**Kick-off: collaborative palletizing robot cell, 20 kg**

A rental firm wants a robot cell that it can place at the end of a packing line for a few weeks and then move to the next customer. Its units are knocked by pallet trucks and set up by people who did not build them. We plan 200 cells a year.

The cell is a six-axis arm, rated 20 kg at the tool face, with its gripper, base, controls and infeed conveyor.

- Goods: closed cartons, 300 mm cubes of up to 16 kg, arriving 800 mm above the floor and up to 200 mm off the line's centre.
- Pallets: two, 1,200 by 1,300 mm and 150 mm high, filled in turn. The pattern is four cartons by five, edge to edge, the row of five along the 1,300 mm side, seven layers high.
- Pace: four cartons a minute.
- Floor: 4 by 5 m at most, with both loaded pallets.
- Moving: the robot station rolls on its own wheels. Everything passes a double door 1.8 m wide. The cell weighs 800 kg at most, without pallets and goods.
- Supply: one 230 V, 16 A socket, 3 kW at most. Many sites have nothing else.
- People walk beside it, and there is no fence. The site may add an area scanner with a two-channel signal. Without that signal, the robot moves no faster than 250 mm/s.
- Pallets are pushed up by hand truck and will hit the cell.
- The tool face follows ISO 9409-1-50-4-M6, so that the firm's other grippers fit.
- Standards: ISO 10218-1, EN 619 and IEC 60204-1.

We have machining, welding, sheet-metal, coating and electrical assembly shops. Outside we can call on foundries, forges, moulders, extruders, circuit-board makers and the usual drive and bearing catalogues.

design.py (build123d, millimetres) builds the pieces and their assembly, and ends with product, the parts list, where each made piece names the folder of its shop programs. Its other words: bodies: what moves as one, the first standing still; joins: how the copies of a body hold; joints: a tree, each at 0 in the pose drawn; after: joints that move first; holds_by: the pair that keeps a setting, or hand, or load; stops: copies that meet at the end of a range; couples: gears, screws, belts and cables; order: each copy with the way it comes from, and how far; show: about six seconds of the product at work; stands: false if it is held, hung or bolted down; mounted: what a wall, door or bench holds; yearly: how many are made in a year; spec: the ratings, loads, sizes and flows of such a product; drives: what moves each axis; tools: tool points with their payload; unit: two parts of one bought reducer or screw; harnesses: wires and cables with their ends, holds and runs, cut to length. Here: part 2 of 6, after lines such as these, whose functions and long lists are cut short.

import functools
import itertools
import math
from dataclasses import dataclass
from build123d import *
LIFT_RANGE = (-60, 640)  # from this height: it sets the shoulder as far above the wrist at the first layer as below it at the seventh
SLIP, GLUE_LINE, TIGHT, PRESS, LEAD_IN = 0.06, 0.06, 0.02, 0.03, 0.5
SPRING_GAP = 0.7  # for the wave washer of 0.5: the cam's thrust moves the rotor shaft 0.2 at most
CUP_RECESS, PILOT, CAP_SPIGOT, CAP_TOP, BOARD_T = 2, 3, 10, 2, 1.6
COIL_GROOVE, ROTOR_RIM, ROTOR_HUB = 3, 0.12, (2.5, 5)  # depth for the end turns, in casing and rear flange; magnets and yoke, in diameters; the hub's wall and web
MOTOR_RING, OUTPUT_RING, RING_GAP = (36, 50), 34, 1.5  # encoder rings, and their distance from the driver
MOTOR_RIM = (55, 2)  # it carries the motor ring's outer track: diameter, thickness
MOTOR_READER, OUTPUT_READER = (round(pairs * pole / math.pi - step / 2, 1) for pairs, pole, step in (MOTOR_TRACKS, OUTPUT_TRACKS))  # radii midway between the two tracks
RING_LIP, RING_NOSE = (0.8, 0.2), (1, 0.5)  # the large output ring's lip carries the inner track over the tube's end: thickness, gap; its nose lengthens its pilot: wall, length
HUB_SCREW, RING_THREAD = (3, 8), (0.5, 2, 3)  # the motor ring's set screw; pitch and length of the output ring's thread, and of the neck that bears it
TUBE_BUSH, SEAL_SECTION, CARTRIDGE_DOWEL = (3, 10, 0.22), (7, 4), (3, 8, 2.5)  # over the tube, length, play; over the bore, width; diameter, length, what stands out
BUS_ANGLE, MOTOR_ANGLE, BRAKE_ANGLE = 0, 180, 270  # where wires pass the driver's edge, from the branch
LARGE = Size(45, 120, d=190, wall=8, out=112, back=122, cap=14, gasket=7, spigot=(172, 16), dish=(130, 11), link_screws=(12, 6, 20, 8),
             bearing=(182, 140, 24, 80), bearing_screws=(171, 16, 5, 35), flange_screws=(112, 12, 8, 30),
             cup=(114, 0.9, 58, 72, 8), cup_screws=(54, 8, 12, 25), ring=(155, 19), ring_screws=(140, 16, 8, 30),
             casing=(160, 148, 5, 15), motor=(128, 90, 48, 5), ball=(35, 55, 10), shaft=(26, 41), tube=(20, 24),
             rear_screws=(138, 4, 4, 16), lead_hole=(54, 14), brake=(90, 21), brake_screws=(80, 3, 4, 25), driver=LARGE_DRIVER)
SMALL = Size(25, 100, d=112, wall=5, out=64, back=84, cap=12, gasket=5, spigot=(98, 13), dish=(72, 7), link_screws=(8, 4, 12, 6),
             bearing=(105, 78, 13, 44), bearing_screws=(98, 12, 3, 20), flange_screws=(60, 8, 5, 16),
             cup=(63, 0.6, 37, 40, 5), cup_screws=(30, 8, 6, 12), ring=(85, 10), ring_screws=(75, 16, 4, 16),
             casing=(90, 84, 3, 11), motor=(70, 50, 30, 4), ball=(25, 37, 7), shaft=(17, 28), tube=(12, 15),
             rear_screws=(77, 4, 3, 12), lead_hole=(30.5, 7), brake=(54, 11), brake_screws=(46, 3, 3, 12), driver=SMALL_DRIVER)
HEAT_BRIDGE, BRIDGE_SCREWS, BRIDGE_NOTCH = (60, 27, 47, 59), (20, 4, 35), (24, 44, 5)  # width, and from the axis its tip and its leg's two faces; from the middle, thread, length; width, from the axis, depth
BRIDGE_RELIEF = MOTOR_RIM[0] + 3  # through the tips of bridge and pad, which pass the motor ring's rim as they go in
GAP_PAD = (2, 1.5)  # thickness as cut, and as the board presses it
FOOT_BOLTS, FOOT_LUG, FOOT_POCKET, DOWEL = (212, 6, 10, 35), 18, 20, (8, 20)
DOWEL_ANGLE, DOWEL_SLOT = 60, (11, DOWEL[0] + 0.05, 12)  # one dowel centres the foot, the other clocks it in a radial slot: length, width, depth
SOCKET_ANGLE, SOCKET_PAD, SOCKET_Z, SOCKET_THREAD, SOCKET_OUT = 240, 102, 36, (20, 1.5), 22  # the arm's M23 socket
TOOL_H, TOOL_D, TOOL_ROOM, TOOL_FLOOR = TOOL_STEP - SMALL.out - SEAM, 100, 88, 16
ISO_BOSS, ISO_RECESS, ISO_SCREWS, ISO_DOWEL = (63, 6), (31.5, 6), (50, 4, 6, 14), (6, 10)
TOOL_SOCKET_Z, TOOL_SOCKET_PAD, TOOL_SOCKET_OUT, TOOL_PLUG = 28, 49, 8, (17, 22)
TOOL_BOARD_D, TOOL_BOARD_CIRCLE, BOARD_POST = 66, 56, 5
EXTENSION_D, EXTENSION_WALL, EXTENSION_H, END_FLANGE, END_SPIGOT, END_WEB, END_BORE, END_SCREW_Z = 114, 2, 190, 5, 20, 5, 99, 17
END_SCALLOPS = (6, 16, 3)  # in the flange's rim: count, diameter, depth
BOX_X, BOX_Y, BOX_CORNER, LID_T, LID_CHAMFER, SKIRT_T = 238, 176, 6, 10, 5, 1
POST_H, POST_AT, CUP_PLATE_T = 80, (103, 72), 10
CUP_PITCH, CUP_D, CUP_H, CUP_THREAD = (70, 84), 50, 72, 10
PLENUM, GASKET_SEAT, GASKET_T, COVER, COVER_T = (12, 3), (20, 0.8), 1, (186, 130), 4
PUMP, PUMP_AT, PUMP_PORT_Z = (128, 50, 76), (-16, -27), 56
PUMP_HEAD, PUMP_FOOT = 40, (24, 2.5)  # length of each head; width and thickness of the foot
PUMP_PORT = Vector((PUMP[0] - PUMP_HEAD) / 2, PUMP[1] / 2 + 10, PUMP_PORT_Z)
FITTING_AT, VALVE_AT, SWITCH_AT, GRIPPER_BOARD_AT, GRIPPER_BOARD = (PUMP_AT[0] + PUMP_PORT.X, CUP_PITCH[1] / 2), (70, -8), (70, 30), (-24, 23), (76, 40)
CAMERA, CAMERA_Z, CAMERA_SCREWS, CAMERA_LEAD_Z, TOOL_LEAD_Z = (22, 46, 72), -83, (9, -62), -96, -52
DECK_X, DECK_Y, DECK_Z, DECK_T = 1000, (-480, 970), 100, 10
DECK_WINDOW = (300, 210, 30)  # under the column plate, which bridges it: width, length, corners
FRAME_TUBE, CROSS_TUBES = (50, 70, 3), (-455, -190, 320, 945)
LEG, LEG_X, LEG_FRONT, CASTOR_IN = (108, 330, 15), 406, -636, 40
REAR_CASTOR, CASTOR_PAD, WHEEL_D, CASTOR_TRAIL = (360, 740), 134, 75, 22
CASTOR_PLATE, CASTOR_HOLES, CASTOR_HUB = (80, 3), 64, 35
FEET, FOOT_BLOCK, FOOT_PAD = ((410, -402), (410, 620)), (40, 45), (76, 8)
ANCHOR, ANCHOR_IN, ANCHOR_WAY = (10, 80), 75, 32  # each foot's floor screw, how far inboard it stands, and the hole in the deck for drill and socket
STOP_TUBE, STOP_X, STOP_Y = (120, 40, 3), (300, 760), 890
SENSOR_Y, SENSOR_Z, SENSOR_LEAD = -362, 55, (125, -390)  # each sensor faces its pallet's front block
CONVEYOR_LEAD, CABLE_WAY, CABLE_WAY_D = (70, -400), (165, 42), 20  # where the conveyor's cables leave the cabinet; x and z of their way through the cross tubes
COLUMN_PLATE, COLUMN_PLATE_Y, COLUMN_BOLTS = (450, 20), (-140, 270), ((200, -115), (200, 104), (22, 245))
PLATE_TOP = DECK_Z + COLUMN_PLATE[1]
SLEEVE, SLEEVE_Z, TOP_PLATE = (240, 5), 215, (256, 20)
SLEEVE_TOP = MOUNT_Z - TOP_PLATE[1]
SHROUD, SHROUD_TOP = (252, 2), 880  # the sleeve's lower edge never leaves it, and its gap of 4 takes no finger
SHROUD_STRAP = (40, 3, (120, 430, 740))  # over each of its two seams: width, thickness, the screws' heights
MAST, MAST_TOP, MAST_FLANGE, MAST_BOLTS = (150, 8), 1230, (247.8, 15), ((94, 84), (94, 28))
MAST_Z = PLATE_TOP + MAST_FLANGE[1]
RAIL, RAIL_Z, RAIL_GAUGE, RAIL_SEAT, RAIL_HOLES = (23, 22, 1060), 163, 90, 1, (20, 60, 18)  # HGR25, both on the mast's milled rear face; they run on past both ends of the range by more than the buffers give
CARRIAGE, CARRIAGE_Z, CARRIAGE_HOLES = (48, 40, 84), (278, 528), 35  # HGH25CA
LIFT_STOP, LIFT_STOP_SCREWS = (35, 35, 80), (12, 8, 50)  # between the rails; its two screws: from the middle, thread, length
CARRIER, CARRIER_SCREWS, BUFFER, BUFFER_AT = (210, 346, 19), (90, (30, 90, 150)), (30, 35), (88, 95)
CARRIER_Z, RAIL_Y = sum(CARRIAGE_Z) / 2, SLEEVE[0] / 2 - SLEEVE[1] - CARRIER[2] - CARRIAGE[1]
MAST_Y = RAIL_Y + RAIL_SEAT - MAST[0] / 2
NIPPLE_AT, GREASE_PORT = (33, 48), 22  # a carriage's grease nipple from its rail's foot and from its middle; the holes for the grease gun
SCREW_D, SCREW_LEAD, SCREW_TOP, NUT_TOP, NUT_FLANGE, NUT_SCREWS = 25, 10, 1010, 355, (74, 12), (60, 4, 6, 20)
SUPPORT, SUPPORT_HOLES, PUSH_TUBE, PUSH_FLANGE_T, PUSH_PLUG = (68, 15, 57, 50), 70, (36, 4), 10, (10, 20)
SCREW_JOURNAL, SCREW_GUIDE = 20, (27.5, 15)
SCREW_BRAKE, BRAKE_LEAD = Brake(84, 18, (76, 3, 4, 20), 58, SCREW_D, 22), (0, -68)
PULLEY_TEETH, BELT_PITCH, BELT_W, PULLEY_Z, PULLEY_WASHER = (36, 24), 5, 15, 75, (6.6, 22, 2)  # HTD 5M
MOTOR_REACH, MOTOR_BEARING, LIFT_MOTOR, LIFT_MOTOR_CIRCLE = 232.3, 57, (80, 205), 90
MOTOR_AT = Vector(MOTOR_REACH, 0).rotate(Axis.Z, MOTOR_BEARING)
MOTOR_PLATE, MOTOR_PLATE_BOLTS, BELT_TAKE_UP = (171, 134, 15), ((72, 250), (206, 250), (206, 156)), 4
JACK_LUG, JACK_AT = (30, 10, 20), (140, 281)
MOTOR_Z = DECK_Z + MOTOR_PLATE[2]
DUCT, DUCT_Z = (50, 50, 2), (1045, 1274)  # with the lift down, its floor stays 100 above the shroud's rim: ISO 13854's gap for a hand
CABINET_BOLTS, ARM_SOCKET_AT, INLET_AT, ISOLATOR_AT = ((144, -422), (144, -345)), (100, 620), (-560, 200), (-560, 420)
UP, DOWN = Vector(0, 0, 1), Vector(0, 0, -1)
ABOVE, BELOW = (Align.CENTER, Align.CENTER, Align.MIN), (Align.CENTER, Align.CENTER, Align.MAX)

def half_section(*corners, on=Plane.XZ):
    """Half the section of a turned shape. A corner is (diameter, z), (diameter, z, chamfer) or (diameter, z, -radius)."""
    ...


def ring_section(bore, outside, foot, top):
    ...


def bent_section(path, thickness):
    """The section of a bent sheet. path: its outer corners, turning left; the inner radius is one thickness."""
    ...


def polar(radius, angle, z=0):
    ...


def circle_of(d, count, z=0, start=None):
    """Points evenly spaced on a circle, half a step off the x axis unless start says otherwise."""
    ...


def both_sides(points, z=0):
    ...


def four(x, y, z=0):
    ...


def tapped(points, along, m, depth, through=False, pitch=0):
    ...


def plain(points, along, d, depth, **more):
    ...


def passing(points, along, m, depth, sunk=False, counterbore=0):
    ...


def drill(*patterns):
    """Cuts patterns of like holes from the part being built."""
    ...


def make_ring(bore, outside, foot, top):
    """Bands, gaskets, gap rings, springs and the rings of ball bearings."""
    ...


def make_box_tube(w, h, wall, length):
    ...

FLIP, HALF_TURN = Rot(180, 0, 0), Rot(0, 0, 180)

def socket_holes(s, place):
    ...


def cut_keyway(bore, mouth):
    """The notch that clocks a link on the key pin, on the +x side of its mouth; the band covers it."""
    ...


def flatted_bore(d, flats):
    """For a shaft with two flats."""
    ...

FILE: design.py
def make_rotor(s):
    """Sixteen magnets on a steel yoke, which a web joins to the hub."""
    d, (wall, web) = s.motor[1] - 1.2, ROTOR_HUB
    relief = (s.stack[1] - s.stack[0] - web) / 2
    with BuildPart() as rotor:
        with BuildSketch(Plane.XY.offset(s.stack[0])):
            Circle(d / 2)
            with PolarLocations(d / 2, 16):
                Rectangle(5, 1.5, mode=Mode.SUBTRACT)
        extrude(amount=s.stack[1] - s.stack[0])
        for foot in (s.stack[0], s.stack[1] - relief):
            revolve(ring_section(s.shaft[1] + 2 * wall, round(d * (1 - 2 * ROTOR_RIM)), foot, foot + relief), mode=Mode.SUBTRACT)
        revolve(half_section((0, s.stack[0]), (s.shaft[1] + 1, s.stack[0]), (s.shaft[1] + GLUE_LINE, s.stack[0] + LEAD_IN), (s.shaft[1] + GLUE_LINE, s.stack[1]), (0, s.stack[1])), mode=Mode.SUBTRACT)
    return rotor.part


def shaft_flats(s):
    """From and to: the flats that drive the cam, and those that drive the brake disc."""
    return (s.ring_foot, s.ring_top - 1), (s.rear_top, s.shaft_top)


def make_rotor_shaft(s, stock=0):
    """stock: what is left for grinding on the diameters of its journals and ends."""
    (bore, seat), journal, end = s.shaft, s.journal + stock, s.shaft_end + stock
    bush, bush_foot = s.tube[1] + TUBE_BUSH[0], s.shaft_top - TUBE_BUSH[1]
    with BuildPart() as shaft:
        revolve(half_section((bore, s.ring_foot), (end, s.ring_foot, LEAD_IN), (end, s.ring_top - 1), (journal, s.ring_top - 1, 0.3), (journal, s.bulkhead_top), (seat, s.bulkhead_top),
                             (seat, s.bulkhead_top + 1), (seat + 4, s.bulkhead_top + 1), (seat + 4, s.stack[0]), (seat, s.stack[0]), (seat, s.rear_foot, 0.3), (journal, s.rear_foot),
                             (journal, s.rear_top, LEAD_IN), (end, s.rear_top), (end, s.shaft_top, LEAD_IN), (bush, s.shaft_top, 0.3), (bush, bush_foot), (bore, bush_foot)))
        for foot, top in shaft_flats(s):
            with Locations(*both_sides([(s.shaft_flats / 2 + 2, 0)], foot)):
                Box(4, end, top - foot, align=ABOVE, mode=Mode.SUBTRACT)
    return shaft.part


def make_ball_ring(s, outer):
    bore, d, width = s.ball
    split, seat = bore + 0.3 * (d - bore) + 0.1 * outer, d if outer else bore
    with BuildPart() as ring:
        revolve(half_section((seat, 0, 0.4), (seat, width, 0.4), (split, width), (split, 0.8 * width), (split + 0.6 * width, width / 2), (split, 0.2 * width), (split, 0)))
    return ring.part


def make_wave_spring(s):
    """Drawn flat, as it is pressed."""
    return make_ring(s.ball[1] - 6, s.ball[1] - 0.2, 0, SPRING_GAP)


def make_lip_seal(bore):
    d, width = bore + SEAL_SECTION[0] + 0.2, SEAL_SECTION[1]
    with BuildPart() as seal:
        revolve(half_section((bore, 0.8), (bore + 1.6, 0.8), (bore + 3, 3), (bore + 5, 3), (bore + 5, 0), (d, 0), (d, width), (bore + 1.5, width), (bore, 1.4)))
    return seal.part


def rear_flange_holes(s):
    """For its own screws, the brake's, the standoffs and the motor's leads."""
    rim, thick = s.rear_top - s.casing_top, s.rear_top - s.rear_foot
    return [passing(circle_of(*s.rear_screws[:2], s.rear_top, 22.5), DOWN, s.rear_screws[2], rim),
            tapped(circle_of(*s.brake_screws[:2], s.rear_top, 0), DOWN, s.brake_screws[2], thick, through=True),
            tapped(circle_of(s.driver.circle, 4, s.rear_top), DOWN, 3, rim, through=True),
            plain([polar(s.lead_hole[0], MOTOR_ANGLE, s.rear_top)], DOWN, s.lead_hole[1], thick)]


BRIDGE_TOP, BRIDGE_SOFFIT, BRIDGE_SCREW_AT = LARGE.board_foot - GAP_PAD[1], LARGE.brake_top + 1.5, (BRIDGE_SCREWS[0], sum(HEAT_BRIDGE[2:]) / 2)
BRIDGE_HOLES = passing(both_sides([BRIDGE_SCREW_AT], BRIDGE_TOP), DOWN, BRIDGE_SCREWS[1], BRIDGE_TOP - LARGE.rear_top, counterbore=BRIDGE_SCREWS[1] + 1)
BRIDGE_THREADS = tapped(both_sides([BRIDGE_SCREW_AT], LARGE.rear_top), DOWN, BRIDGE_SCREWS[1], LARGE.rear_top - LARGE.rear_foot - COIL_GROOVE, through=True)


def rear_flange_section(s):
    pilot, sleeve, lip, floor = s.motor[0] - SLIP, s.casing[1], s.ball[1] - 7, s.rear_foot + s.ball[2] + SPRING_GAP
    return half_section((s.ball[1], s.rear_foot, LEAD_IN), (pilot, s.rear_foot, LEAD_IN), (pilot, s.casing_top), (sleeve, s.casing_top), (sleeve, s.rear_top, LEAD_IN),
                        (lip, s.rear_top), (lip, floor), (s.ball[1], floor))


def make_rear_flange(s):
    with BuildPart() as flange:
        revolve(rear_flange_section(s))
        revolve(ring_section(*s.coil_room, s.rear_foot, s.rear_foot + COIL_GROOVE), mode=Mode.SUBTRACT)
        drill(*rear_flange_holes(s))
        if s is LARGE:
            drill(BRIDGE_THREADS)
    return flange.part


def make_heat_bridge():
    """It reaches over the brake to the underside of a large driver's half bridges, and leads their 18 W into the rear flange. The notch clears the motor socket's pins."""
    width, tip, leg, back = HEAT_BRIDGE
    with BuildPart() as bridge:
        with BuildSketch(Plane.YZ):
            Polygon((leg, LARGE.rear_top), (back, LARGE.rear_top), (back, BRIDGE_TOP), (tip, BRIDGE_TOP), (tip, BRIDGE_SOFFIT), (leg, BRIDGE_SOFFIT), align=None)
        extrude(amount=width / 2, both=True)
        with BuildSketch(Plane.XY.offset(BRIDGE_TOP)):
            with Locations((0, back)):
                RectangleRounded(BRIDGE_NOTCH[0], 2 * (back - BRIDGE_NOTCH[1]), BRIDGE_NOTCH[2])
        extrude(amount=-BRIDGE_NOTCH[2], mode=Mode.SUBTRACT)
        revolve(ring_section(0, BRIDGE_RELIEF, BRIDGE_SOFFIT, BRIDGE_TOP), mode=Mode.SUBTRACT)
        drill(BRIDGE_HOLES)
    return bridge.part


def make_gap_pad():
    """Drawn as cut."""
    width, tip, _, _ = HEAT_BRIDGE
    with BuildPart() as pad:
        with Locations((0, tip)):
            Box(width, BRIDGE_NOTCH[1] - tip, GAP_PAD[0], align=(Align.CENTER, Align.MIN, Align.CENTER))
        Cylinder(BRIDGE_RELIEF / 2, GAP_PAD[0], mode=Mode.SUBTRACT)
    return pad.part


def brake_holes(b):
    circle, count, m, _ = b.screws
    return passing(circle_of(circle, count, b.top, 0), DOWN, m, b.length, counterbore=m + 0.5)


def make_brake(b):
    """Coil, springs, armature and end plate; the disc runs in the slot."""
    bore, slot, foot = b.shaft + 7, b.screws[0] - 7, b.foot
    with BuildPart() as brake:
        revolve(half_section((bore, foot), (b.d, foot), (b.d, b.top, LEAD_IN), (bore, b.top), (bore, foot + 4.1), (slot, foot + 4.1), (slot, foot + 1.9), (bore, foot + 1.9)))
        drill(brake_holes(b))
    return brake.part


def make_brake_disc(b):
    hub, d, foot = b.shaft + 5, b.screws[0] - 8, b.foot
    with BuildPart() as disc:
        revolve(half_section((0, foot + 1), (hub, foot + 1), (hub, foot + 2), (d, foot + 2), (d, foot + 4), (hub, foot + 4), (hub, foot + 9), (0, foot + 9)))
        extrude(flatted_bore(b.shaft + SLIP, b.flats), b.top, mode=Mode.SUBTRACT)
    return disc.part


def hub_thread(s):
    return tapped([Vector(MOTOR_RING[1] / 2, 0, s.shaft_top - 2)], None, HUB_SCREW[0], (MOTOR_RING[1] - s.shaft_flats) / 2, through=True)


def make_motor_encoder(s):
    """Its lip lies on the shaft's end, and its set screw bears on a flat."""
    bore, foot, inner, lip = s.shaft_end + TIGHT, s.brake_top + 0.5, s.tube[1] + TUBE_BUSH[0], s.shaft_top + 0.5
    with BuildPart() as ring:
        revolve(half_section((bore, foot, 0.3), (MOTOR_RING[1], foot), (MOTOR_RING[1], s.encoder_top), (MOTOR_RING[0], s.encoder_top), (MOTOR_RING[0], lip),
                             (inner, lip), (inner, s.shaft_top), (bore, s.shaft_top)))
        revolve(ring_section(MOTOR_RING[1], MOTOR_RIM[0], s.encoder_top - MOTOR_RIM[1], s.encoder_top))
        drill(hub_thread(s))
    return ring.part


def make_output_encoder(s):
    """Its bore centres it on the cable tube, and a pin spanner screws it down on the tube's shoulder."""
    bore, foot = s.tube[1] + TIGHT, s.shaft_top + 1
    with BuildPart() as ring:
        revolve(half_section((bore, foot), (OUTPUT_RING, foot), (OUTPUT_RING, s.encoder_top), (s.tube_neck, s.encoder_top), (s.tube_neck, s.tube_shoulder), (bore, s.tube_shoulder)))
        if s is LARGE:
            revolve(ring_section(s.tube[0], s.tube_neck, s.encoder_top - RING_LIP[0], s.encoder_top))
            revolve(ring_section(bore, s.tube[1] + 2 * RING_NOSE[0], foot - RING_NOSE[1], foot))
        drill(plain(circle_of(2 * OUTPUT_READER, 2, s.encoder_top), DOWN, 1.5, 2))
    return ring.part


def board_holes(points):
    return plain([Vector(p) + UP * BOARD_T for p in points], DOWN, 3.2, BOARD_T)


def make_driver(driver):
    with BuildPart() as board:
        with BuildSketch():
            Circle(driver.d / 2)
            Circle(driver.bore / 2, mode=Mode.SUBTRACT)
            for angle, floor, width in driver.notches:
                with Locations(polar(floor + driver.d / 2, angle)):
                    RectangleRounded(driver.d, width, 3, rotation=angle, mode=Mode.SUBTRACT)
        extrude(amount=BOARD_T)
        drill(board_holes(circle_of(driver.circle, 4)))
    return board.part


# ================================================================ tool flange and gripper
ISO_POINTS, ISO_DOWEL_POINT = circle_of(*ISO_SCREWS[:2]), polar(ISO_SCREWS[0] / 2, 0)
TOOL_FACE_HOLES = [tapped(ISO_POINTS, UP, ISO_SCREWS[2], 10.5), plain([ISO_DOWEL_POINT], UP, ISO_DOWEL[0], ISO_DOWEL[1] / 2 + 1, ream=True)]
TOOL_BOARD_THREADS = tapped(circle_of(TOOL_BOARD_CIRCLE, 2, TOOL_FLOOR), DOWN, 3, 6)
TOOL_SOCKET_HOLE = tapped([(-TOOL_SOCKET_PAD, 0, TOOL_SOCKET_Z)], (1, 0, 0), 8, 6, through=True, pitch=1)
TOOL_SOCKET_PAD_D = 14


def make_tool_flange():
    spigot, depth = SMALL.spigot
    with BuildPart() as flange:
        revolve(half_section((0, ISO_RECESS[1]), (ISO_RECESS[0], ISO_RECESS[1]), (ISO_RECESS[0], 0, LEAD_IN), (ISO_BOSS[0], 0, LEAD_IN), (ISO_BOSS[0], ISO_BOSS[1]),
                             (TOOL_D, ISO_BOSS[1], 2), (TOOL_D, TOOL_H - depth - 5), (SMALL.neck, TOOL_H - depth - 1), (SMALL.neck, TOOL_H), (spigot, TOOL_H, LEAD_IN),
                             (spigot, TOOL_H - depth), (TOOL_ROOM, TOOL_H - depth), (TOOL_ROOM, TOOL_FLOOR), (0, TOOL_FLOOR), on=Plane.XZ.rotated((0, 0, 10))))
        with Locations(TOOL_SOCKET_HOLE[0].seat()):
            Cylinder(TOOL_SOCKET_PAD_D / 2, 5, align=ABOVE, mode=Mode.SUBTRACT)
        cut_keyway(spigot, Pos(0, 0, TOOL_H) * HALF_TURN)
        drill(*TOOL_FACE_HOLES, TOOL_BOARD_THREADS, TOOL_SOCKET_HOLE, socket_holes(SMALL, Pos(0, 0, TOOL_H)))
    return flange.part


def make_tool_board():
    with BuildPart() as board:
        Cylinder(TOOL_BOARD_D / 2, BOARD_T, align=ABOVE)
        drill(board_holes(circle_of(TOOL_BOARD_CIRCLE, 2)))
    return board.part


def make_round_socket(thread, grip, flats, barrel, out):
    """A screw-in panel socket: its thread points to -z."""
    with BuildPart() as socket:
        with BuildSketch():
            RegularPolygon(flats / 2, 6, major_radius=False)
        extrude(amount=out / 4)
        Cylinder(barrel / 2, out, align=ABOVE)
        Cylinder(thread / 2, grip, align=BELOW)
    return socket.part


def make_angled_plug(barrel, d, nut, reach, drop):
    """Its nut reaches down over the socket's barrel; the cable leaves along +x."""
    with BuildPart() as plug:
        revolve(half_section((0, 0), (barrel, 0), (barrel, -nut), (d, -nut, LEAD_IN), (d, nut / 2, LEAD_IN), (d - 2, nut / 2), (d - 2, reach + d / 2, -d / 4), (0, reach + d / 2)))
        with Locations(Plane((0, 0, reach), z_dir=(1, 0, 0))):
            Cylinder(0.35 * d, drop, align=ABOVE)
    return plug.part


END_HOLES = [passing([p + UP * END_WEB for p in ISO_POINTS], DOWN, ISO_SCREWS[2], END_WEB), plain([ISO_DOWEL_POINT + UP * END_WEB], DOWN, ISO_DOWEL[0] - PRESS, END_WEB, ream=True)]
END_THREADS = tapped(circle_of(EXTENSION_D - 2 * EXTENSION_WALL, 4, END_SCREW_Z), None, 5, 9, through=True)
SCALLOP_POINTS = circle_of(EXTENSION_D + END_SCALLOPS[1] - 2 * END_SCALLOPS[2], END_SCALLOPS[0], start=0)


def make_extension_end():
    """Its pilot enters the tool flange above, and the gripper's lid below."""
    spigot, pilot, top = EXTENSION_D - 2 * EXTENSION_WALL - 0.3, ISO_RECESS[0] - SLIP, END_FLANGE + END_SPIGOT
    with BuildPart() as end:
        revolve(half_section((16, -PILOT, 1), (pilot, -PILOT, LEAD_IN), (pilot, 0), (EXTENSION_D, 0, 2), (EXTENSION_D, END_FLANGE), (spigot, END_FLANGE), (spigot, top, 1),
                             (END_BORE, top), (END_BORE, END_WEB), (16, END_WEB, 1)))
        with Locations(*SCALLOP_POINTS):
            Cylinder(END_SCALLOPS[1] / 2, END_FLANGE, align=ABOVE, mode=Mode.SUBTRACT)
        drill(*END_HOLES, END_THREADS)
    return end.part


EXTENSION_HOLES = [passing([p for z in (-END_SCREW_Z, END_SCREW_Z - EXTENSION_H) for p in circle_of(EXTENSION_D, 4, z)], None, 5, EXTENSION_WALL + 1),
                   tapped([(EXTENSION_D / 2, side * CAMERA_SCREWS[0], CAMERA_SCREWS[1]) for side in (-1, 1)], (-1, 0, 0), 3, EXTENSION_WALL + 2, through=True),
                   plain([polar(EXTENSION_D / 2, 0, CAMERA_LEAD_Z), polar(EXTENSION_D / 2, 180, TOOL_LEAD_Z)], None, 10, EXTENSION_WALL + 1)]


def make_extension_tube():
    bore = EXTENSION_D - 2 * EXTENSION_WALL
    with BuildPart() as tube:
        revolve(half_section((bore, END_FLANGE - EXTENSION_H, LEAD_IN), (EXTENSION_D, END_FLANGE - EXTENSION_H), (EXTENSION_D, -END_FLANGE), (bore, -END_FLANGE, LEAD_IN)))
        drill(*EXTENSION_HOLES)
    return tube.part


CAMERA_FACE = EXTENSION_D / 2 + CAMERA[0] - 6
CAMERA_HOLES = passing([(CAMERA_FACE, side * CAMERA_SCREWS[0], CAMERA_SCREWS[1]) for side in (-1, 1)], (-1, 0, 0), 3, CAMERA[0], counterbore=4)


def make_camera():
    with BuildPart() as camera:
        with BuildSketch(Plane.YZ.offset(CAMERA_FACE)):
            with Locations((0, CAMERA_Z)):
                RectangleRounded(*CAMERA[1:], 7)
        extrude(amount=-CAMERA[0])
        fillet(camera.faces().sort_by(Axis.X)[-1].edges(), 2)
        Cylinder(EXTENSION_D / 2, EXTENSION_H, align=BELOW, mode=Mode.SUBTRACT)
        drill(CAMERA_HOLES, plain([(CAMERA_FACE, 0, CAMERA_Z - 8)], (-1, 0, 0), 20, 3))
    return camera.part


LID_HOLES = [tapped([p + UP * LID_T for p in ISO_POINTS], DOWN, ISO_SCREWS[2], LID_T, through=True), passing(four(*POST_AT, LID_T), DOWN, 5, LID_T, sunk=True)]
LID_SLOT = (7.5, ISO_DOWEL[0] + 0.03, 6)  # the pilot centres the lid, and the dowel clocks it in a radial slot: length, width, depth
LID_POCKETS = [*[(p, 64, 150) for p in both_sides([(62, 0)])], *[(Vector(0, side * 55), 48, 40) for side in (-1, 1)]]  # middle, length, width
LID_POCKET_DEPTH, LID_POCKET_CORNER = 8, 9


def make_gripper_lid():
    with BuildPart() as lid:
        with BuildSketch():
            RectangleRounded(BOX_X, BOX_Y, BOX_CORNER)
        extrude(amount=LID_T)
        chamfer(lid.faces().sort_by(Axis.Z)[-1].edges(), LID_CHAMFER)
        Cylinder(ISO_RECESS[0] / 2, LID_T, align=ABOVE, mode=Mode.SUBTRACT)
        with BuildSketch():
            for middle, length, width in LID_POCKETS:
                with Locations(middle):
                    RectangleRounded(length, width, LID_POCKET_CORNER)
        extrude(amount=LID_POCKET_DEPTH, mode=Mode.SUBTRACT)
        with BuildSketch(Plane.XY.offset(LID_T)):
            with Locations(ISO_DOWEL_POINT):
                SlotOverall(*LID_SLOT[:2])
        extrude(amount=-LID_SLOT[2], mode=Mode.SUBTRACT)
        drill(*LID_HOLES)
    return lid.part


SKIRT_PATH = [(-BOX_X / 2, -0.2), (-BOX_X / 2, -BOX_Y / 2), (BOX_X / 2, -BOX_Y / 2), (BOX_X / 2, -0.2)]
SKIRT_SCREWS = [(Vector(x, -BOX_Y / 2, CUP_PLATE_T / 2), Vector(0, 1, 0)) for x in (-50, 50)] + [(Vector(side * BOX_X / 2, -20, CUP_PLATE_T / 2), Vector(-side, 0, 0)) for side in (-1, 1)]
SKIRT_HOLES = [hole for at, along in SKIRT_SCREWS for hole in passing([at], along, 3, SKIRT_T)]


def make_gripper_skirt():
    with BuildPart() as skirt:
        extrude(bent_section(SKIRT_PATH, SKIRT_T), POST_H + CUP_PLATE_T - 0.3, dir=UP)
        drill(SKIRT_HOLES)
    return skirt.part


CUP_POINTS = [Vector(i * CUP_PITCH[0], j * CUP_PITCH[1] / 2) for i in (-1, 0, 1) for j in (-1, 1)]
COVER_POINTS = [Vector(i * (COVER[0] / 2 - 6), j * (COVER[1] / 2 - 6)) for i in (-1, 0, 1) for j in (-1, 0, 1) if i or j]
CUP_PLATE = (BOX_X - 2 * SKIRT_T, BOX_Y - 2 * SKIRT_T, BOX_CORNER)
CUP_PLATE_HOLES = [tapped(CUP_POINTS, UP, CUP_THREAD, CUP_PLATE_T - PLENUM[1], through=True, pitch=1), tapped(COVER_POINTS, UP, 4, CUP_PLATE_T, through=True),
                   passing(four(*POST_AT), UP, 5, CUP_PLATE_T, sunk=True)]
CUP_PLATE_EDGE_THREADS = [hole.moved(Rot(0, 0, turn)) for turn in (0, 180) for at, along in SKIRT_SCREWS for hole in tapped([at + along * SKIRT_T], along, 3, 8)]
PLENUM_PATH = [Vector(i * CUP_PITCH[0], j * CUP_PITCH[1] / 2) for i, j in ((-1, -1), (1, -1), (1, 1), (-1, 1))]
PLATE_POCKETS = [(Vector(-12, 0), 138, 58), *[(p, 72, 20) for p in four(43, 65)], *[(p, 15, 120) for p in both_sides([(98.5, 0)])]]  # middle, length, width
PLATE_POCKET_DEPTH, PLATE_POCKET_CORNER = 8, 7


def plenum_outline(width):
    with BuildSketch() as outline:
        for start, end in zip(PLENUM_PATH, PLENUM_PATH[1:]):
            SlotCenterPoint((start + end) / 2, end, width)
    return outline.sketch


def make_cup_plate():
    """A channel joins all six cups to pump, valve and switch. The gasket lies in a seat along its rim."""
    with BuildPart() as plate:
        with BuildSketch():
            RectangleRounded(*CUP_PLATE)
        extrude(amount=CUP_PLATE_T)
        for width, depth in (GASKET_SEAT, PLENUM):
            extrude(Pos(0, 0, CUP_PLATE_T) * plenum_outline(width), depth, dir=DOWN, mode=Mode.SUBTRACT)
        with BuildSketch(Plane.XY.offset(CUP_PLATE_T)):
            for middle, length, width in PLATE_POCKETS:
                with Locations(middle):
                    RectangleRounded(length, width, PLATE_POCKET_CORNER)
        extrude(amount=-PLATE_POCKET_DEPTH, mode=Mode.SUBTRACT)
        drill(*CUP_PLATE_HOLES, CUP_PLATE_EDGE_THREADS)
    return plate.part


def make_plenum_gasket():
    """Drawn as cut; the cover squeezes it by a fifth and then bears on the plate."""
    with BuildPart() as gasket:
        extrude(plenum_outline(GASKET_SEAT[0] - 0.2), GASKET_T, dir=UP)
        extrude(plenum_outline(PLENUM[0] + 1.6), GASKET_T, dir=UP, mode=Mode.SUBTRACT)
    return gasket.part


PUMP_FEET = [Vector(*PUMP_AT) + p for p in both_sides([(PUMP[0] / 2 + 6, 0)])]
GRIPPER_BOARD_POINTS = both_sides([(GRIPPER_BOARD[0] / 2 - 5, 0)])
COVER_WINDOW = ((-15, -5), 122, 42)  # over the cup plate's pocket, for lightness: middle, length, width
COVER_HOLES = [passing([p + UP * COVER_T for p in COVER_POINTS], DOWN, 4, COVER_T), tapped([p + UP * COVER_T for p in PUMP_FEET], DOWN, 4, COVER_T, through=True),
               tapped([Vector(*GRIPPER_BOARD_AT, COVER_T) + p for p in GRIPPER_BOARD_POINTS], DOWN, 3, COVER_T, through=True),
               tapped([(*at, COVER_T) for at in (FITTING_AT, VALVE_AT, SWITCH_AT)], DOWN, 6, COVER_T, through=True)]


def make_plenum_cover():
    with BuildPart() as cover:
        with BuildSketch():
            RectangleRounded(*COVER, 6)
            with Locations(COVER_WINDOW[0]):
                RectangleRounded(*COVER_WINDOW[1:], 6, mode=Mode.SUBTRACT)
        extrude(amount=COVER_T)
        drill(*COVER_HOLES)
    return cover.part


def make_vacuum_pump():
    """A motor between two heads that draw side by side."""
    length, width, height = PUMP
    with BuildPart() as pump:
        Box(length + PUMP_FOOT[0], *PUMP_FOOT, align=ABOVE)
        with Locations(*both_sides([(PUMP_PORT.X, 0)])):
            Box(PUMP_HEAD, width, height, align=ABOVE)
        for z, d in ((width / 2 - 1, width - 4), (height - 10, 12)):
            with Locations(Plane((0, 0, z), z_dir=(1, 0, 0))):
                Cylinder(d / 2, length - PUMP_HEAD)
        with Locations(Plane(PUMP_PORT, z_dir=(0, 1, 0))):
            Cylinder(5.5, width / 2, align=BELOW)
        drill(passing([p - Vector(*PUMP_AT) for p in PUMP_FEET], UP, 4, PUMP_FOOT[1]))
    return pump.part

def make_port_unit(d, height):
    """A push-in fitting, release valve or vacuum switch with a hollow M6 stem."""
    with BuildPart() as unit:
        with BuildSketch():
            RegularPolygon(5, 6, major_radius=False)
        extrude(amount=5)
        revolve(half_section((0, -COVER_T), (6, -COVER_T), (6, 5), (d, 5), (d, height, 1), (0, height)))
        drill(plain([(0, 0, -COVER_T)], UP, 3.5, height))
    return unit.part


def make_suction_cup():
    """Two and a half bellows on a hollow stem. It has no valve: one open cup lets in more than the pump draws, so the vacuum switch closes only when all six hold."""
    folds = [(26, -22), (CUP_D, -29), (30, -37), (CUP_D, -45), (30, -53), (CUP_D - 4, -60), (CUP_D, -CUP_H)]
    with BuildPart() as cup:
        revolve(half_section((5, CUP_PLATE_T - PLENUM[1]), (CUP_THREAD, CUP_PLATE_T - PLENUM[1]), (CUP_THREAD, 0), (22, 0), (22, -8), (CUP_D - 4, -14), *folds,
                             *[(d - 7, z) for d, z in reversed(folds)], (5, -18)))
    return cup.part


def make_gripper_board():
    with BuildPart() as board:
        with BuildSketch():
            RectangleRounded(*GRIPPER_BOARD, 3)
        extrude(amount=BOARD_T)
        drill(board_holes(GRIPPER_BOARD_POINTS))
    return board.part


# ================================================================ base
DECK_MIDDLE, DECK_LENGTH = sum(DECK_Y) / 2, DECK_Y[1] - DECK_Y[0]
ANCHOR_POINTS = both_sides([(x - ANCHOR_IN, y) for x, y in FEET])
DECK_THREADS = [tapped(both_sides(COLUMN_BOLTS, DECK_T), DOWN, 10, DECK_T, through=True),
                tapped(both_sides(CABINET_BOLTS, DECK_T) + [Vector(*at, DECK_T) for at in MOTOR_PLATE_BOLTS], DOWN, 8, DECK_T, through=True)]


def make_deck():
    with BuildPart() as deck:
        with BuildSketch():
            with Locations((0, DECK_MIDDLE)):
                RectangleRounded(DECK_X, DECK_LENGTH, 6)
            RectangleRounded(*DECK_WINDOW, mode=Mode.SUBTRACT)
            with Locations(MOTOR_AT / 2):
                SlotCenterToCenter(MOTOR_REACH, 100, rotation=MOTOR_BEARING, mode=Mode.SUBTRACT)  # room for the belt
            with Locations(*both_sides([REAR_CASTOR])):
                Circle(CASTOR_PAD / 2 - 12, mode=Mode.SUBTRACT)
            with Locations(SENSOR_LEAD, CONVEYOR_LEAD):
                Circle(20, mode=Mode.SUBTRACT)
            with Locations(*ANCHOR_POINTS):
                Circle(ANCHOR_WAY / 2, mode=Mode.SUBTRACT)
        extrude(amount=DECK_T)
        drill(*DECK_THREADS)
    return deck.part


SIDE_TUBE_HOLES = plain([(FRAME_TUBE[0] / 2, 0, SENSOR_Y - DECK_Y[0])], (-1, 0, 0), 18.5, FRAME_TUBE[0])
CROSS_TUBE_LENGTH = DECK_X - 2 * FRAME_TUBE[0]
CROSS_TUBE_HOLES = plain([(FRAME_TUBE[0] / 2, CABLE_WAY[1] - SENSOR_Z, CROSS_TUBE_LENGTH / 2 + CABLE_WAY[0])], (-1, 0, 0), CABLE_WAY_D, FRAME_TUBE[0])


def make_side_tube():
    blank = make_box_tube(*FRAME_TUBE, DECK_LENGTH)
    with BuildPart() as tube:
        add(blank)
        drill(SIDE_TUBE_HOLES)
    return tube.part


def make_cross_tube():
    blank = make_box_tube(*FRAME_TUBE, CROSS_TUBE_LENGTH)
    with BuildPart() as tube:
        add(blank)
        drill(CROSS_TUBE_HOLES)
    return tube.part


def make_pallet_stop():
    return make_box_tube(*STOP_TUBE, STOP_X[1] - STOP_X[0])


CASTOR_POINTS = four(CASTOR_HOLES / 2, CASTOR_HOLES / 2)
CASTOR_THREADS = tapped(CASTOR_POINTS, UP, 8, LEG[2], through=True)


def make_castor_plate(width, length, castor_in):
    """A front leg or a rear pad; the castor is at its origin."""
    with BuildPart() as plate:
        with BuildSketch():
            with Locations((0, length / 2 - castor_in)):
                RectangleRounded(width, length, 8)
        extrude(amount=LEG[2])
        drill(CASTOR_THREADS)
    return plate.part


def make_leg():
    return make_castor_plate(*LEG[:2], CASTOR_IN)


def make_castor_pad():
    return make_castor_plate(CASTOR_PAD, CASTOR_PAD, CASTOR_PAD / 2)


WHEEL_AT = Vector(0, CASTOR_TRAIL, WHEEL_D / 2 - DECK_Z)


def make_castor_fork():
    with BuildPart() as fork:
        with BuildSketch(Plane.YZ):
            Polygon((-22, -14), (WHEEL_AT.Y - 12, WHEEL_AT.Z - 10), (WHEEL_AT.Y + 12, WHEEL_AT.Z - 10), (26, -14), align=None)
        extrude(amount=23, both=True)
        with Locations((0, 0, -18)):
            Box(CASTOR_HUB + 0.2, DECK_Z, DECK_Z, align=BELOW, mode=Mode.SUBTRACT)
        revolve(half_section((0, -14), (62, -14, -4), (62, -4, -4), (36, -4), (36, 0), (0, 0)))
        with BuildSketch():
            RectangleRounded(CASTOR_PLATE[0], CASTOR_PLATE[0], 8)
        extrude(amount=-CASTOR_PLATE[1])
        drill(passing(CASTOR_POINTS, DOWN, 8, CASTOR_PLATE[1]))
        with Locations(Plane(WHEEL_AT, z_dir=(1, 0, 0))):
            Cylinder(5, 52)
    return fork.part


def make_castor_wheel():
    with BuildPart() as wheel:
        revolve(half_section((10.1, -16), (WHEEL_D, -16, -5), (WHEEL_D, 16, -5), (10.1, 16)))
        revolve(ring_section(10.1, 20, -CASTOR_HUB / 2, CASTOR_HUB / 2))
    return wheel.part


FOOT_BLOCK_THREAD = tapped([(0, 0, 0)], UP, 16, FOOT_BLOCK[1], through=True)


def make_foot_block():
    with BuildPart() as block:
        Cylinder(FOOT_BLOCK[0] / 2, FOOT_BLOCK[1], align=ABOVE)
        drill(FOOT_BLOCK_THREAD)
    return block.part


def make_levelling_foot():
    """A spanner reaches its hexagon under the frame. The spindle turns in the pad, whose lug is screwed to the floor; they are drawn as one"""
    d, thick = FOOT_PAD
    with BuildPart() as foot:
        revolve(half_section((0, 0), (d, 0), (d, thick), (16, thick), (16, 82, 1), (0, 82)))
        with BuildSketch():
            SlotCenterPoint((ANCHOR_IN / 2, 0), (ANCHOR_IN, 0), 44)
        extrude(amount=thick)
        with BuildSketch():
            RegularPolygon(12, 6, major_radius=False)
        extrude(amount=18)
        drill(plain([(ANCHOR_IN, 0)], UP, ANCHOR[0] + 2, thick))
    return foot.part


def make_floor_anchor():
    """Drawn down to the floor's face; the part in the concrete is left off"""
    d, length = ANCHOR[0], FOOT_PAD[1]
    with BuildPart() as anchor:
        revolve(half_section((0, -length), (d, -length), (d, 0), (22, 0), (22, 2), (0, 2)))
        with BuildSketch():
            RegularPolygon(7.5, 6, major_radius=False)
        extrude(amount=10)
    return anchor.part


def make_pallet_sensor():
    """M18; its flange bears on the tube's outer face."""
    with BuildPart() as sensor:
        revolve(half_section((0, -62), (18, -62), (18, 0), (24, 0), (24, 5, 1), (0, 5)))
    return sensor.part


# ================================================================ lift
MOTOR_POINTS = circle_of(LIFT_MOTOR_CIRCLE, 4)
MAST_POINTS = [p + Vector(0, MAST_Y) for x, y in MAST_BOLTS for p in four(x, y)]
SUPPORT_POINTS = circle_of(SUPPORT_HOLES, 4)
SUPPORT_PILOT, MOTOR_PILOT = 40, 70
COLUMN_PLATE_HOLES = [passing(both_sides(COLUMN_BOLTS, COLUMN_PLATE[1]), DOWN, 10, COLUMN_PLATE[1]),
                      tapped([p + UP * COLUMN_PLATE[1] for p in MAST_POINTS], DOWN, 10, COLUMN_PLATE[1], through=True),
                      tapped([p + UP * COLUMN_PLATE[1] for p in SUPPORT_POINTS], DOWN, 6, COLUMN_PLATE[1], through=True), plain([BRAKE_LEAD], UP, 16, COLUMN_PLATE[1])]
PLATE_CORNER = (COLUMN_PLATE[0] / 2, COLUMN_PLATE_Y[1])


def make_column_plate():
    with BuildPart() as plate:
        with BuildSketch():
            with Locations((0, sum(COLUMN_PLATE_Y) / 2)):
                RectangleRounded(COLUMN_PLATE[0], COLUMN_PLATE_Y[1] - COLUMN_PLATE_Y[0], 15)
            Circle(SUPPORT_PILOT / 2 + 0.5, mode=Mode.SUBTRACT)
            with Locations(PLATE_CORNER):
                RectangleRounded(*[2 * (side + 2 * BELT_TAKE_UP) for side in MOTOR_PLATE[:2]], 15, mode=Mode.SUBTRACT)
        extrude(amount=COLUMN_PLATE[1])
        drill(*COLUMN_PLATE_HOLES)
    return plate.part


MOTOR_PLATE_THREADS = tapped([MOTOR_AT + p + UP * MOTOR_PLATE[2] for p in MOTOR_POINTS], DOWN, 6, MOTOR_PLATE[2], through=True)
JACK_THREAD = tapped([(JACK_AT[0], PLATE_CORNER[1], MOTOR_PLATE[2] / 2)], (0, -1, 0), 6, 20)
JACK_HOLE = passing([(0, JACK_LUG[1] / 2, MOTOR_PLATE[2] / 2)], (0, -1, 0), 6, JACK_LUG[1])


def make_motor_plate():
    """A screw through the jack lug draws it along its slots to tension the belt. It lifts off with the motor, and a hand then reaches the belt through the deck."""
    with BuildPart() as plate:
        with BuildSketch():
            with Locations(PLATE_CORNER):
                RectangleRounded(*MOTOR_PLATE[:2], 15, align=(Align.MAX, Align.MAX))
            with Locations(MOTOR_AT):
                Circle(MOTOR_PILOT / 2 + 0.5, mode=Mode.SUBTRACT)
            with Locations(*MOTOR_PLATE_BOLTS):
                SlotCenterToCenter(2 * BELT_TAKE_UP, 11, rotation=90, mode=Mode.SUBTRACT)
        extrude(amount=MOTOR_PLATE[2])
        drill(MOTOR_PLATE_THREADS, JACK_THREAD)
    return plate.part


def make_jack_lug():
    with BuildPart() as lug:
        Box(*JACK_LUG, align=ABOVE)
        drill(JACK_HOLE)
    return lug.part


SHROUD_PATH = [(-SHROUD[0] / 2, -0.5), (-SHROUD[0] / 2, -SHROUD[0] / 2), (SHROUD[0] / 2, -SHROUD[0] / 2), (SHROUD[0] / 2, -0.5)]
SHROUD_HOLES = passing(both_sides([(50, -SHROUD[0] / 2)], MAST_FLANGE[1] / 2), (0, 1, 0), 5, SHROUD[1])
MAST_FLANGE_HOLES = passing([p + UP * MAST_FLANGE[1] for p in MAST_POINTS], DOWN, 10, MAST_FLANGE[1])
BUFFER_THREADS = tapped(both_sides([BUFFER_AT], MAST_FLANGE[1]), DOWN, 8, MAST_FLANGE[1], through=True)
STRAP_POINTS = both_sides([(SHROUD_STRAP[0] / 4, z) for z in SHROUD_STRAP[2]], SHROUD_STRAP[1])
SEAM_THREADS = [hole for side in (-1, 1) for hole in tapped([(side * SHROUD[0] / 2, -SHROUD_STRAP[0] / 4, z) for z in SHROUD_STRAP[2]], (-side, 0, 0), 4, SHROUD[1], through=True)]
SHROUD_THREADS = [hole.moved(Rot(0, 0, turn)) for turn in (90, 270) for hole in tapped([(h.at.X, -MAST_FLANGE[0] / 2, h.at.Z) for h in SHROUD_HOLES], (0, 1, 0), 5, 10)]


def make_shroud_half():
    with BuildPart() as half:
        extrude(bent_section(SHROUD_PATH, SHROUD[1]), SHROUD_TOP - PLATE_TOP, dir=UP)
        drill(SHROUD_HOLES, SEAM_THREADS)
    return half.part


def make_shroud_strap():
    with BuildPart() as strap:
        with BuildSketch():
            RectangleRounded(SHROUD_STRAP[0], SHROUD_TOP - PLATE_TOP, 4, align=(Align.CENTER, Align.MIN))
        extrude(amount=SHROUD_STRAP[1])
        drill(passing(STRAP_POINTS, DOWN, 4, SHROUD_STRAP[1]))
    return strap.part


def make_mast_flange():
    with BuildPart() as flange:
        with BuildSketch():
            RectangleRounded(MAST_FLANGE[0], MAST_FLANGE[0], 12)
            with Locations((0, MAST_Y)):
                RectangleRounded(MAST[0] - 20, MAST[0] - 20, 16, mode=Mode.SUBTRACT)
        extrude(amount=MAST_FLANGE[1])
        drill(MAST_FLANGE_HOLES, BUFFER_THREADS, SHROUD_THREADS)
    return flange.part


RAIL_HEIGHTS = [RAIL_HOLES[0] + k * RAIL_HOLES[1] for k in range(RAIL_HOLES[2])]
LIFT_STOP_Z = CARRIER_Z + LIFT_RANGE[1] + BUFFER[1] + LIFT_STOP[2]
LIFT_STOP_HEIGHTS = (-LIFT_STOP_SCREWS[0], LIFT_STOP_SCREWS[0])
NUT_NIPPLE_Z = NUT_TOP - NUT_FLANGE[1] / 2
MAST_THREADS = tapped([p for h in RAIL_HEIGHTS for p in both_sides([(RAIL_GAUGE / 2, RAIL_Y - MAST_Y)], RAIL_Z + h - MAST_Z)], (0, -1, 0), 6, MAST[1] - RAIL_SEAT, through=True)
MAST_STOP_THREADS = tapped([(0, RAIL_Y - MAST_Y, LIFT_STOP_Z + h - MAST_Z) for h in LIFT_STOP_HEIGHTS], (0, -1, 0), LIFT_STOP_SCREWS[1], MAST[1] - RAIL_SEAT, through=True)
MAST_PORT = plain([(-MAST[0] / 2, -MAST_Y, NUT_NIPPLE_Z + LIFT_RANGE[1] - MAST_Z)], (1, 0, 0), GREASE_PORT, MAST[1])


def make_mast():
    blank = make_box_tube(MAST[0], *MAST, MAST_TOP - MAST_Z)
    with BuildPart() as mast:
        add(blank)
        with Locations((0, MAST[0] / 2)):
            Box(MAST[0], 2 * RAIL_SEAT, MAST_TOP, align=ABOVE, mode=Mode.SUBTRACT)
        drill(MAST_THREADS, MAST_STOP_THREADS, MAST_PORT)
    return mast.part


RAIL_SCREW_HOLES = passing([(0, RAIL[1], z) for z in RAIL_HEIGHTS], (0, -1, 0), 6, RAIL[1], counterbore=9)
CARRIAGE_THREADS = tapped([(p.X, CARRIAGE[1], p.Y) for p in four(CARRIAGE_HOLES / 2, CARRIAGE_HOLES / 2)], (0, -1, 0), 6, 8)
LIFT_STOP_HOLES = passing([(0, LIFT_STOP[1], h) for h in LIFT_STOP_HEIGHTS], (0, -1, 0), LIFT_STOP_SCREWS[1], LIFT_STOP[1], sunk=True)
LIFT_STOP_THREAD = tapped([(0, CARRIAGE[1] / 2, -LIFT_STOP[2] / 2)], UP, 8, 14)


def make_guide_rail():
    with BuildPart() as rail:
        with BuildSketch():
            Rectangle(*RAIL[:2], align=(Align.CENTER, Align.MIN))
            with Locations(*both_sides([(RAIL[0] / 2, 13)])):
                Rectangle(6, 6, mode=Mode.SUBTRACT)
        extrude(amount=RAIL[2])
        drill(RAIL_SCREW_HOLES)
    return rail.part


def grease_nipple(at, along):
    """DIN 71412."""
    with Locations(Plane(at, z_dir=along)):
        Cylinder(2.5, 8, align=ABOVE)
        with Locations((0, 0, 8)):
            Cone(3.25, 2, 3, align=ABOVE)


def make_carriage(hand):
    """hand: the side to which its elbow nipple is turned."""
    with BuildPart() as carriage:
        with BuildSketch():
            with Locations((0, 5.5)):
                Rectangle(CARRIAGE[0], CARRIAGE[1] - 5.5, align=(Align.CENTER, Align.MIN))
            Rectangle(RAIL[0] + 0.1, RAIL[1] + 0.05, align=(Align.CENTER, Align.MIN), mode=Mode.SUBTRACT)
            with Locations(*both_sides([(RAIL[0] / 2, 13)])):
                Rectangle(5.9, 5.9)
        extrude(amount=CARRIAGE[2] / 2, both=True)
        with Locations((0, *NIPPLE_AT)):
            Box(9, 9, 2 * NIPPLE_AT[1] - CARRIAGE[2])
        grease_nipple((4.5 * hand, *NIPPLE_AT), (hand, 0, 0))
        drill(CARRIAGE_THREADS)
    return carriage.part


CARRIER_PLACE = Plane((0, RAIL_Y + CARRIAGE[1], CARRIER_Z), x_dir=(1, 0, 0), z_dir=(0, 1, 0)).location
CARRIER_HOLES = passing([middle + p for middle in four(RAIL_GAUGE / 2, CARRIAGE_Z[1] - CARRIER_Z, CARRIER[2]) for p in four(CARRIAGE_HOLES / 2, CARRIAGE_HOLES / 2)],
                        DOWN, 6, CARRIER[2], counterbore=6.2)
CARRIER_THREADS = tapped([p for y in CARRIER_SCREWS[1] for p in four(CARRIER_SCREWS[0], y, CARRIER[2])], DOWN, 6, CARRIER[2], through=True)
CARRIER_STOP_THREADS = tapped([(0, h, CARRIER[2]) for h in LIFT_STOP_HEIGHTS], DOWN, LIFT_STOP_SCREWS[1], CARRIER[2], through=True)


def make_carrier():
    """All four carriages bear on its one milled face. The sleeve is screwed to it by one wall, close to the corners, so the tube's size strains no guide."""
    with BuildPart() as carrier:
        with BuildSketch():
            RectangleRounded(*CARRIER[:2], 4)
        extrude(amount=CARRIER[2])
        drill(CARRIER_HOLES, CARRIER_THREADS, CARRIER_STOP_THREADS)
    return carrier.part


def make_lift_buffer():
    with BuildPart() as buffer:
        revolve(half_section((0, -12), (8, -12, LEAD_IN), (8, 0), (BUFFER[0], 0), (*BUFFER, -2), (0, BUFFER[1])))
    return buffer.part


def make_lift_stop():
    """One on the mast carries the upper buffer; one on the carrier runs against it with its plain end."""
    with BuildPart() as stop:
        Box(*LIFT_STOP, align=(Align.CENTER, Align.MIN, Align.CENTER))
        drill(LIFT_STOP_HOLES, LIFT_STOP_THREAD)
    return stop.part


SLEEVE_HOLES = [hole.moved(Pos(0, SLEEVE[1], -SLEEVE_Z) * CARRIER_PLACE) for hole in passing([thread.at for thread in CARRIER_THREADS], DOWN, 6, SLEEVE[1], sunk=True)]
# With the lift up these stand above the shroud, each before a nipple: those of the four carriages, and the nut's behind the port in the mast
NIPPLE_SPOTS = [*((side, RAIL_Y + NIPPLE_AT[0], z) for side in (-1, 1) for z in (CARRIAGE_Z[0] + NIPPLE_AT[1], CARRIAGE_Z[1] - NIPPLE_AT[1])), (-1, 0, NUT_NIPPLE_Z)]
SLEEVE_PORTS = [hole for side, y, z in NIPPLE_SPOTS for hole in plain([(side * SLEEVE[0] / 2, y, z - SLEEVE_Z)], (-side, 0, 0), GREASE_PORT, SLEEVE[1])]


def make_sleeve():
    blank = make_box_tube(SLEEVE[0], *SLEEVE, SLEEVE_TOP - SLEEVE_Z)
    with BuildPart() as sleeve:
        add(blank)
        drill(SLEEVE_HOLES, SLEEVE_PORTS)
    return sleeve.part


TOP_PLATE_HOLES = [tapped(circle_of(*FOOT_BOLTS[:2], TOP_PLATE[1]), DOWN, FOOT_BOLTS[2], TOP_PLATE[1], through=True),
                   plain(circle_of(FOOT_BOLTS[0], 2, TOP_PLATE[1], SOCKET_ANGLE + DOWEL_ANGLE), DOWN, DOWEL[0] - PRESS, DOWEL[1] / 2, ream=True), passing([(0, 0, TOP_PLATE[1])], DOWN, 12, TOP_PLATE[1])]


def make_top_plate():
    with BuildPart() as plate:
        with BuildSketch():
            RectangleRounded(TOP_PLATE[0], TOP_PLATE[0], 8)
        extrude(amount=TOP_PLATE[1])
        drill(*TOP_PLATE_HOLES)
    return plate.part


SUPPORT_SCREW_HOLES = passing([p + UP * SUPPORT[1] for p in SUPPORT_POINTS], DOWN, 6, SUPPORT[1])


def make_screw_support():
    flange, thick, d, height = SUPPORT
    with BuildPart() as support:
        with BuildSketch():
            RectangleRounded(flange, flange, 8)
        extrude(amount=thick)
        revolve(half_section((0, -PILOT), (SUPPORT_PILOT, -PILOT), (SUPPORT_PILOT, 0), (d, 0), (d, height), (0, height)))
        revolve(half_section((0, -PILOT), (30, -PILOT), (30, 10), (36.1, 10), (36.1, 38.1), (30, 38.1), (30, height), (0, height)), mode=Mode.SUBTRACT)
        drill(SUPPORT_SCREW_HOLES)
    return support.part


BRAKE_STAND_HOLES = [passing([p + UP * SCREW_BRAKE.foot for p in SUPPORT_POINTS], DOWN, 6, SCREW_BRAKE.foot - SUPPORT[1], counterbore=6.5),
                     tapped(circle_of(*SCREW_BRAKE.screws[:2], SCREW_BRAKE.foot, 0), DOWN, SCREW_BRAKE.screws[2], 9)]


def make_brake_stand():
    """It centres on the screw's support, and carries the brake that holds the column without the belt."""
    bore, d, roof, top = SUPPORT[2] + 0.1, SCREW_BRAKE.d + 2, SUPPORT[3] + 1, SCREW_BRAKE.foot
    with BuildPart() as stand:
        revolve(half_section((bore, SUPPORT[1], LEAD_IN), (d, SUPPORT[1]), (d, top, LEAD_IN), (SCREW_D + 10, top), (SCREW_D + 10, roof), (bore, roof)))
        drill(*BRAKE_STAND_HOLES)
    return stand.part


def make_support_race():
    with BuildPart() as race:
        revolve(half_section((SCREW_JOURNAL, 0), (28, 0), (28, 10.05), (36, 10.05), (36, 38.05), (28, 38.05), (28, SUPPORT[3]), (SCREW_JOURNAL, SUPPORT[3])))
    return race.part


PULLEY_BORES, KEY, SET_SCREW = (15, 19), (5, 2), (4, 5)


def keyed_shaft(d, play=TIGHT):
    """The section of a shaft with its parallel key."""
    with BuildSketch() as section:
        Circle((d - play) / 2)
        Rectangle(d / 2 + KEY[1], KEY[0] - play, align=(Align.MIN, Align.CENTER))
    return section.sketch


def end_thread(face_z):
    """In the lower end of a shaft whose unit stands at this height, for the screw and washer under its pulley."""
    return tapped([(0, 0, PULLEY_Z - face_z)], UP, 6, 14)


TIP_THREAD = tapped([(0, 0, SCREW_TOP + SCREW_GUIDE[1] - PLATE_TOP)], DOWN, 6, 14)


def make_ball_screw():
    journal, top = SCREW_JOURNAL + TIGHT, SCREW_TOP - PLATE_TOP
    foot, tip = PULLEY_Z + BELT_W + 7 - PLATE_TOP, top + SCREW_GUIDE[1]
    with BuildPart() as screw:
        revolve(half_section((0, foot), (journal, foot), (journal, SUPPORT[3]), (SCREW_D, SUPPORT[3]), (SCREW_D, top), (journal, top), (journal, tip, 1), (0, tip)))
        extrude(keyed_shaft(PULLEY_BORES[0]), PULLEY_Z - PLATE_TOP)
        with Locations(*both_sides([(SCREW_BRAKE.flats / 2 + 2, 0)], SUPPORT[3])):
            Box(4, SCREW_D, SCREW_BRAKE.top - SUPPORT[3], align=ABOVE, mode=Mode.SUBTRACT)
        drill(end_thread(PLATE_TOP), TIP_THREAD)
    return screw.part


def make_screw_guide():
    """On the screw's tip, in the push tube: it keeps the screw from whirling."""
    bore, (d, length) = SCREW_JOURNAL - PRESS, SCREW_GUIDE
    with BuildPart() as guide:
        revolve(half_section((bore, 0, LEAD_IN), (d, 0, 1), (d, length, 1), (bore, length)))
    return guide.part


NUT_THREADS = tapped(circle_of(*NUT_SCREWS[:2]), DOWN, NUT_SCREWS[2], NUT_FLANGE[1], through=True)
PUSH_FLANGE_HOLES = passing(circle_of(*NUT_SCREWS[:2], PUSH_FLANGE_T), DOWN, NUT_SCREWS[2], PUSH_FLANGE_T)
PUSH_TUBE_LENGTH = SLEEVE_TOP - PUSH_PLUG[0] - NUT_TOP - PUSH_FLANGE_T
PUSH_PLUG_THREAD = tapped([(0, 0, PUSH_PLUG[0])], DOWN, 12, sum(PUSH_PLUG), through=True)


def make_ball_nut():
    with BuildPart() as nut:
        revolve(half_section((SCREW_D + 0.1, -85), (44, -85), (44, -NUT_FLANGE[1]), (NUT_FLANGE[0], -NUT_FLANGE[1]), (NUT_FLANGE[0], 0), (SCREW_D + 0.1, 0)))
        grease_nipple((1 - NUT_FLANGE[0] / 2, 0, -NUT_FLANGE[1] / 2), (-1, 0, 0))
        drill(NUT_THREADS)
    return nut.part


def make_push_flange():
    with BuildPart() as flange:
        revolve(ring_section(PUSH_TUBE[0] - 2 * PUSH_TUBE[1], NUT_FLANGE[0] + 6, 0, PUSH_FLANGE_T))
        drill(PUSH_FLANGE_HOLES)
    return flange.part


def make_push_tube():
    return make_ring(PUSH_TUBE[0] - 2 * PUSH_TUBE[1], PUSH_TUBE[0], 0, PUSH_TUBE_LENGTH)


def make_push_plug():
    spigot = PUSH_TUBE[0] - 2 * PUSH_TUBE[1] - 0.4
    with BuildPart() as plug:
        revolve(half_section((0, -PUSH_PLUG[1]), (spigot, -PUSH_PLUG[1], 1), (spigot, 0), (PUSH_TUBE[0] + 8, 0), (PUSH_TUBE[0] + 8, PUSH_PLUG[0], LEAD_IN), (0, PUSH_PLUG[0])))
        drill(PUSH_PLUG_THREAD)
    return plug.part


def pulley_d(teeth):
    return teeth * BELT_PITCH / math.pi - 1.14


def pulley_thread(teeth, bore):
    """For the set screw, from a tooth gap onto the key."""
    return tapped([Vector(pulley_d(teeth) / 2, 0, BELT_W / 2 + 2.5)], None, SET_SCREW[0], (pulley_d(teeth) - bore) / 2 - KEY[1], through=True)


def make_pulley(teeth, bore):
    d = pulley_d(teeth)
    with BuildPart() as pulley:
        revolve(half_section((0, 0), (d + 6, 0), (d + 6, 2), (d, 2), (d, BELT_W + 3), (d + 6, BELT_W + 3), (d + 6, BELT_W + 5), (bore + 9, BELT_W + 5), (bore + 9, BELT_W + 7), (0, BELT_W + 7)))
        with BuildSketch(Plane.XY.offset(2)):
            with PolarLocations(d / 2, teeth):
                Circle(1.5)
        extrude(amount=BELT_W + 1, mode=Mode.SUBTRACT)
        extrude(keyed_shaft(bore, 0), BELT_W + 7, mode=Mode.SUBTRACT)
        drill(pulley_thread(teeth, bore))
    return pulley.part


def make_lift_belt():
    large, small = (pulley_d(teeth) / 2 for teeth in PULLEY_TEETH)
    wrap = math.degrees(math.acos((large - small) / MOTOR_REACH))
    with BuildPart() as belt:
        with BuildSketch():
            for back, mode in ((1.8, Mode.ADD), (0, Mode.SUBTRACT)):
                with BuildLine():
                    first = CenterArc((0, 0), large + back, wrap, 360 - 2 * wrap)
                    second = CenterArc((MOTOR_REACH, 0), small + back, -wrap, 2 * wrap)
                    Line(first @ 1, second @ 0)
                    Line(second @ 1, first @ 0)
                make_face(mode=mode)
        extrude(amount=BELT_W)
    return belt.part


LIFT_MOTOR_HOLES = passing([p + UP * 8 for p in MOTOR_POINTS], DOWN, 6, 8)
MOTOR_SOCKETS = [Vector(LIFT_MOTOR[0] / 2 + 14, 16, z) for z in (95, 180)]  # power and brake; encoder


def make_lift_motor():
    side, length = LIFT_MOTOR
    with BuildPart() as motor:
        with BuildSketch():
            RectangleRounded(side, side, 6)
        extrude(amount=length)
        with Locations(*[p + UP * 8 for p in MOTOR_POINTS]):
            Box(17, 17, length, align=ABOVE, mode=Mode.SUBTRACT)
        Cylinder(MOTOR_PILOT / 2, PILOT, align=BELOW)
        with Locations(*MOTOR_SOCKETS):
            Box(28, 32, 28, align=(Align.CENTER, Align.MAX, Align.CENTER))
        revolve(half_section((0, -PILOT), (25.1, -PILOT), (25.1, 10), (42.1, 10), (42.1, 120), (0, 120)), mode=Mode.SUBTRACT)
        drill(LIFT_MOTOR_HOLES)
    return motor.part


def make_lift_motor_shaft():
    with BuildPart() as shaft:
        revolve(half_section((0, -PILOT), (25, -PILOT), (25, 10.05), (42, 10.05), (42, 119.95), (0, 119.95)))
        extrude(keyed_shaft(PULLEY_BORES[1]), PULLEY_Z - MOTOR_Z)
        drill(end_thread(MOTOR_Z))
    return shaft.part


DUCT_LID = (DUCT[0] - 2, 68)
DUCT_MITRE = Plane((0, 0, DUCT_Z[1] - DUCT_Z[0]), x_dir=(1, 0, 0), z_dir=(0, -1, 1))


def make_duct():
    blank = make_box_tube(*DUCT, DUCT_Z[1] - DUCT_Z[0] + DUCT[1])
    with BuildPart() as duct:
        add(blank)
        split(bisect_by=DUCT_MITRE, keep=Keep.BOTTOM)
    return duct.part
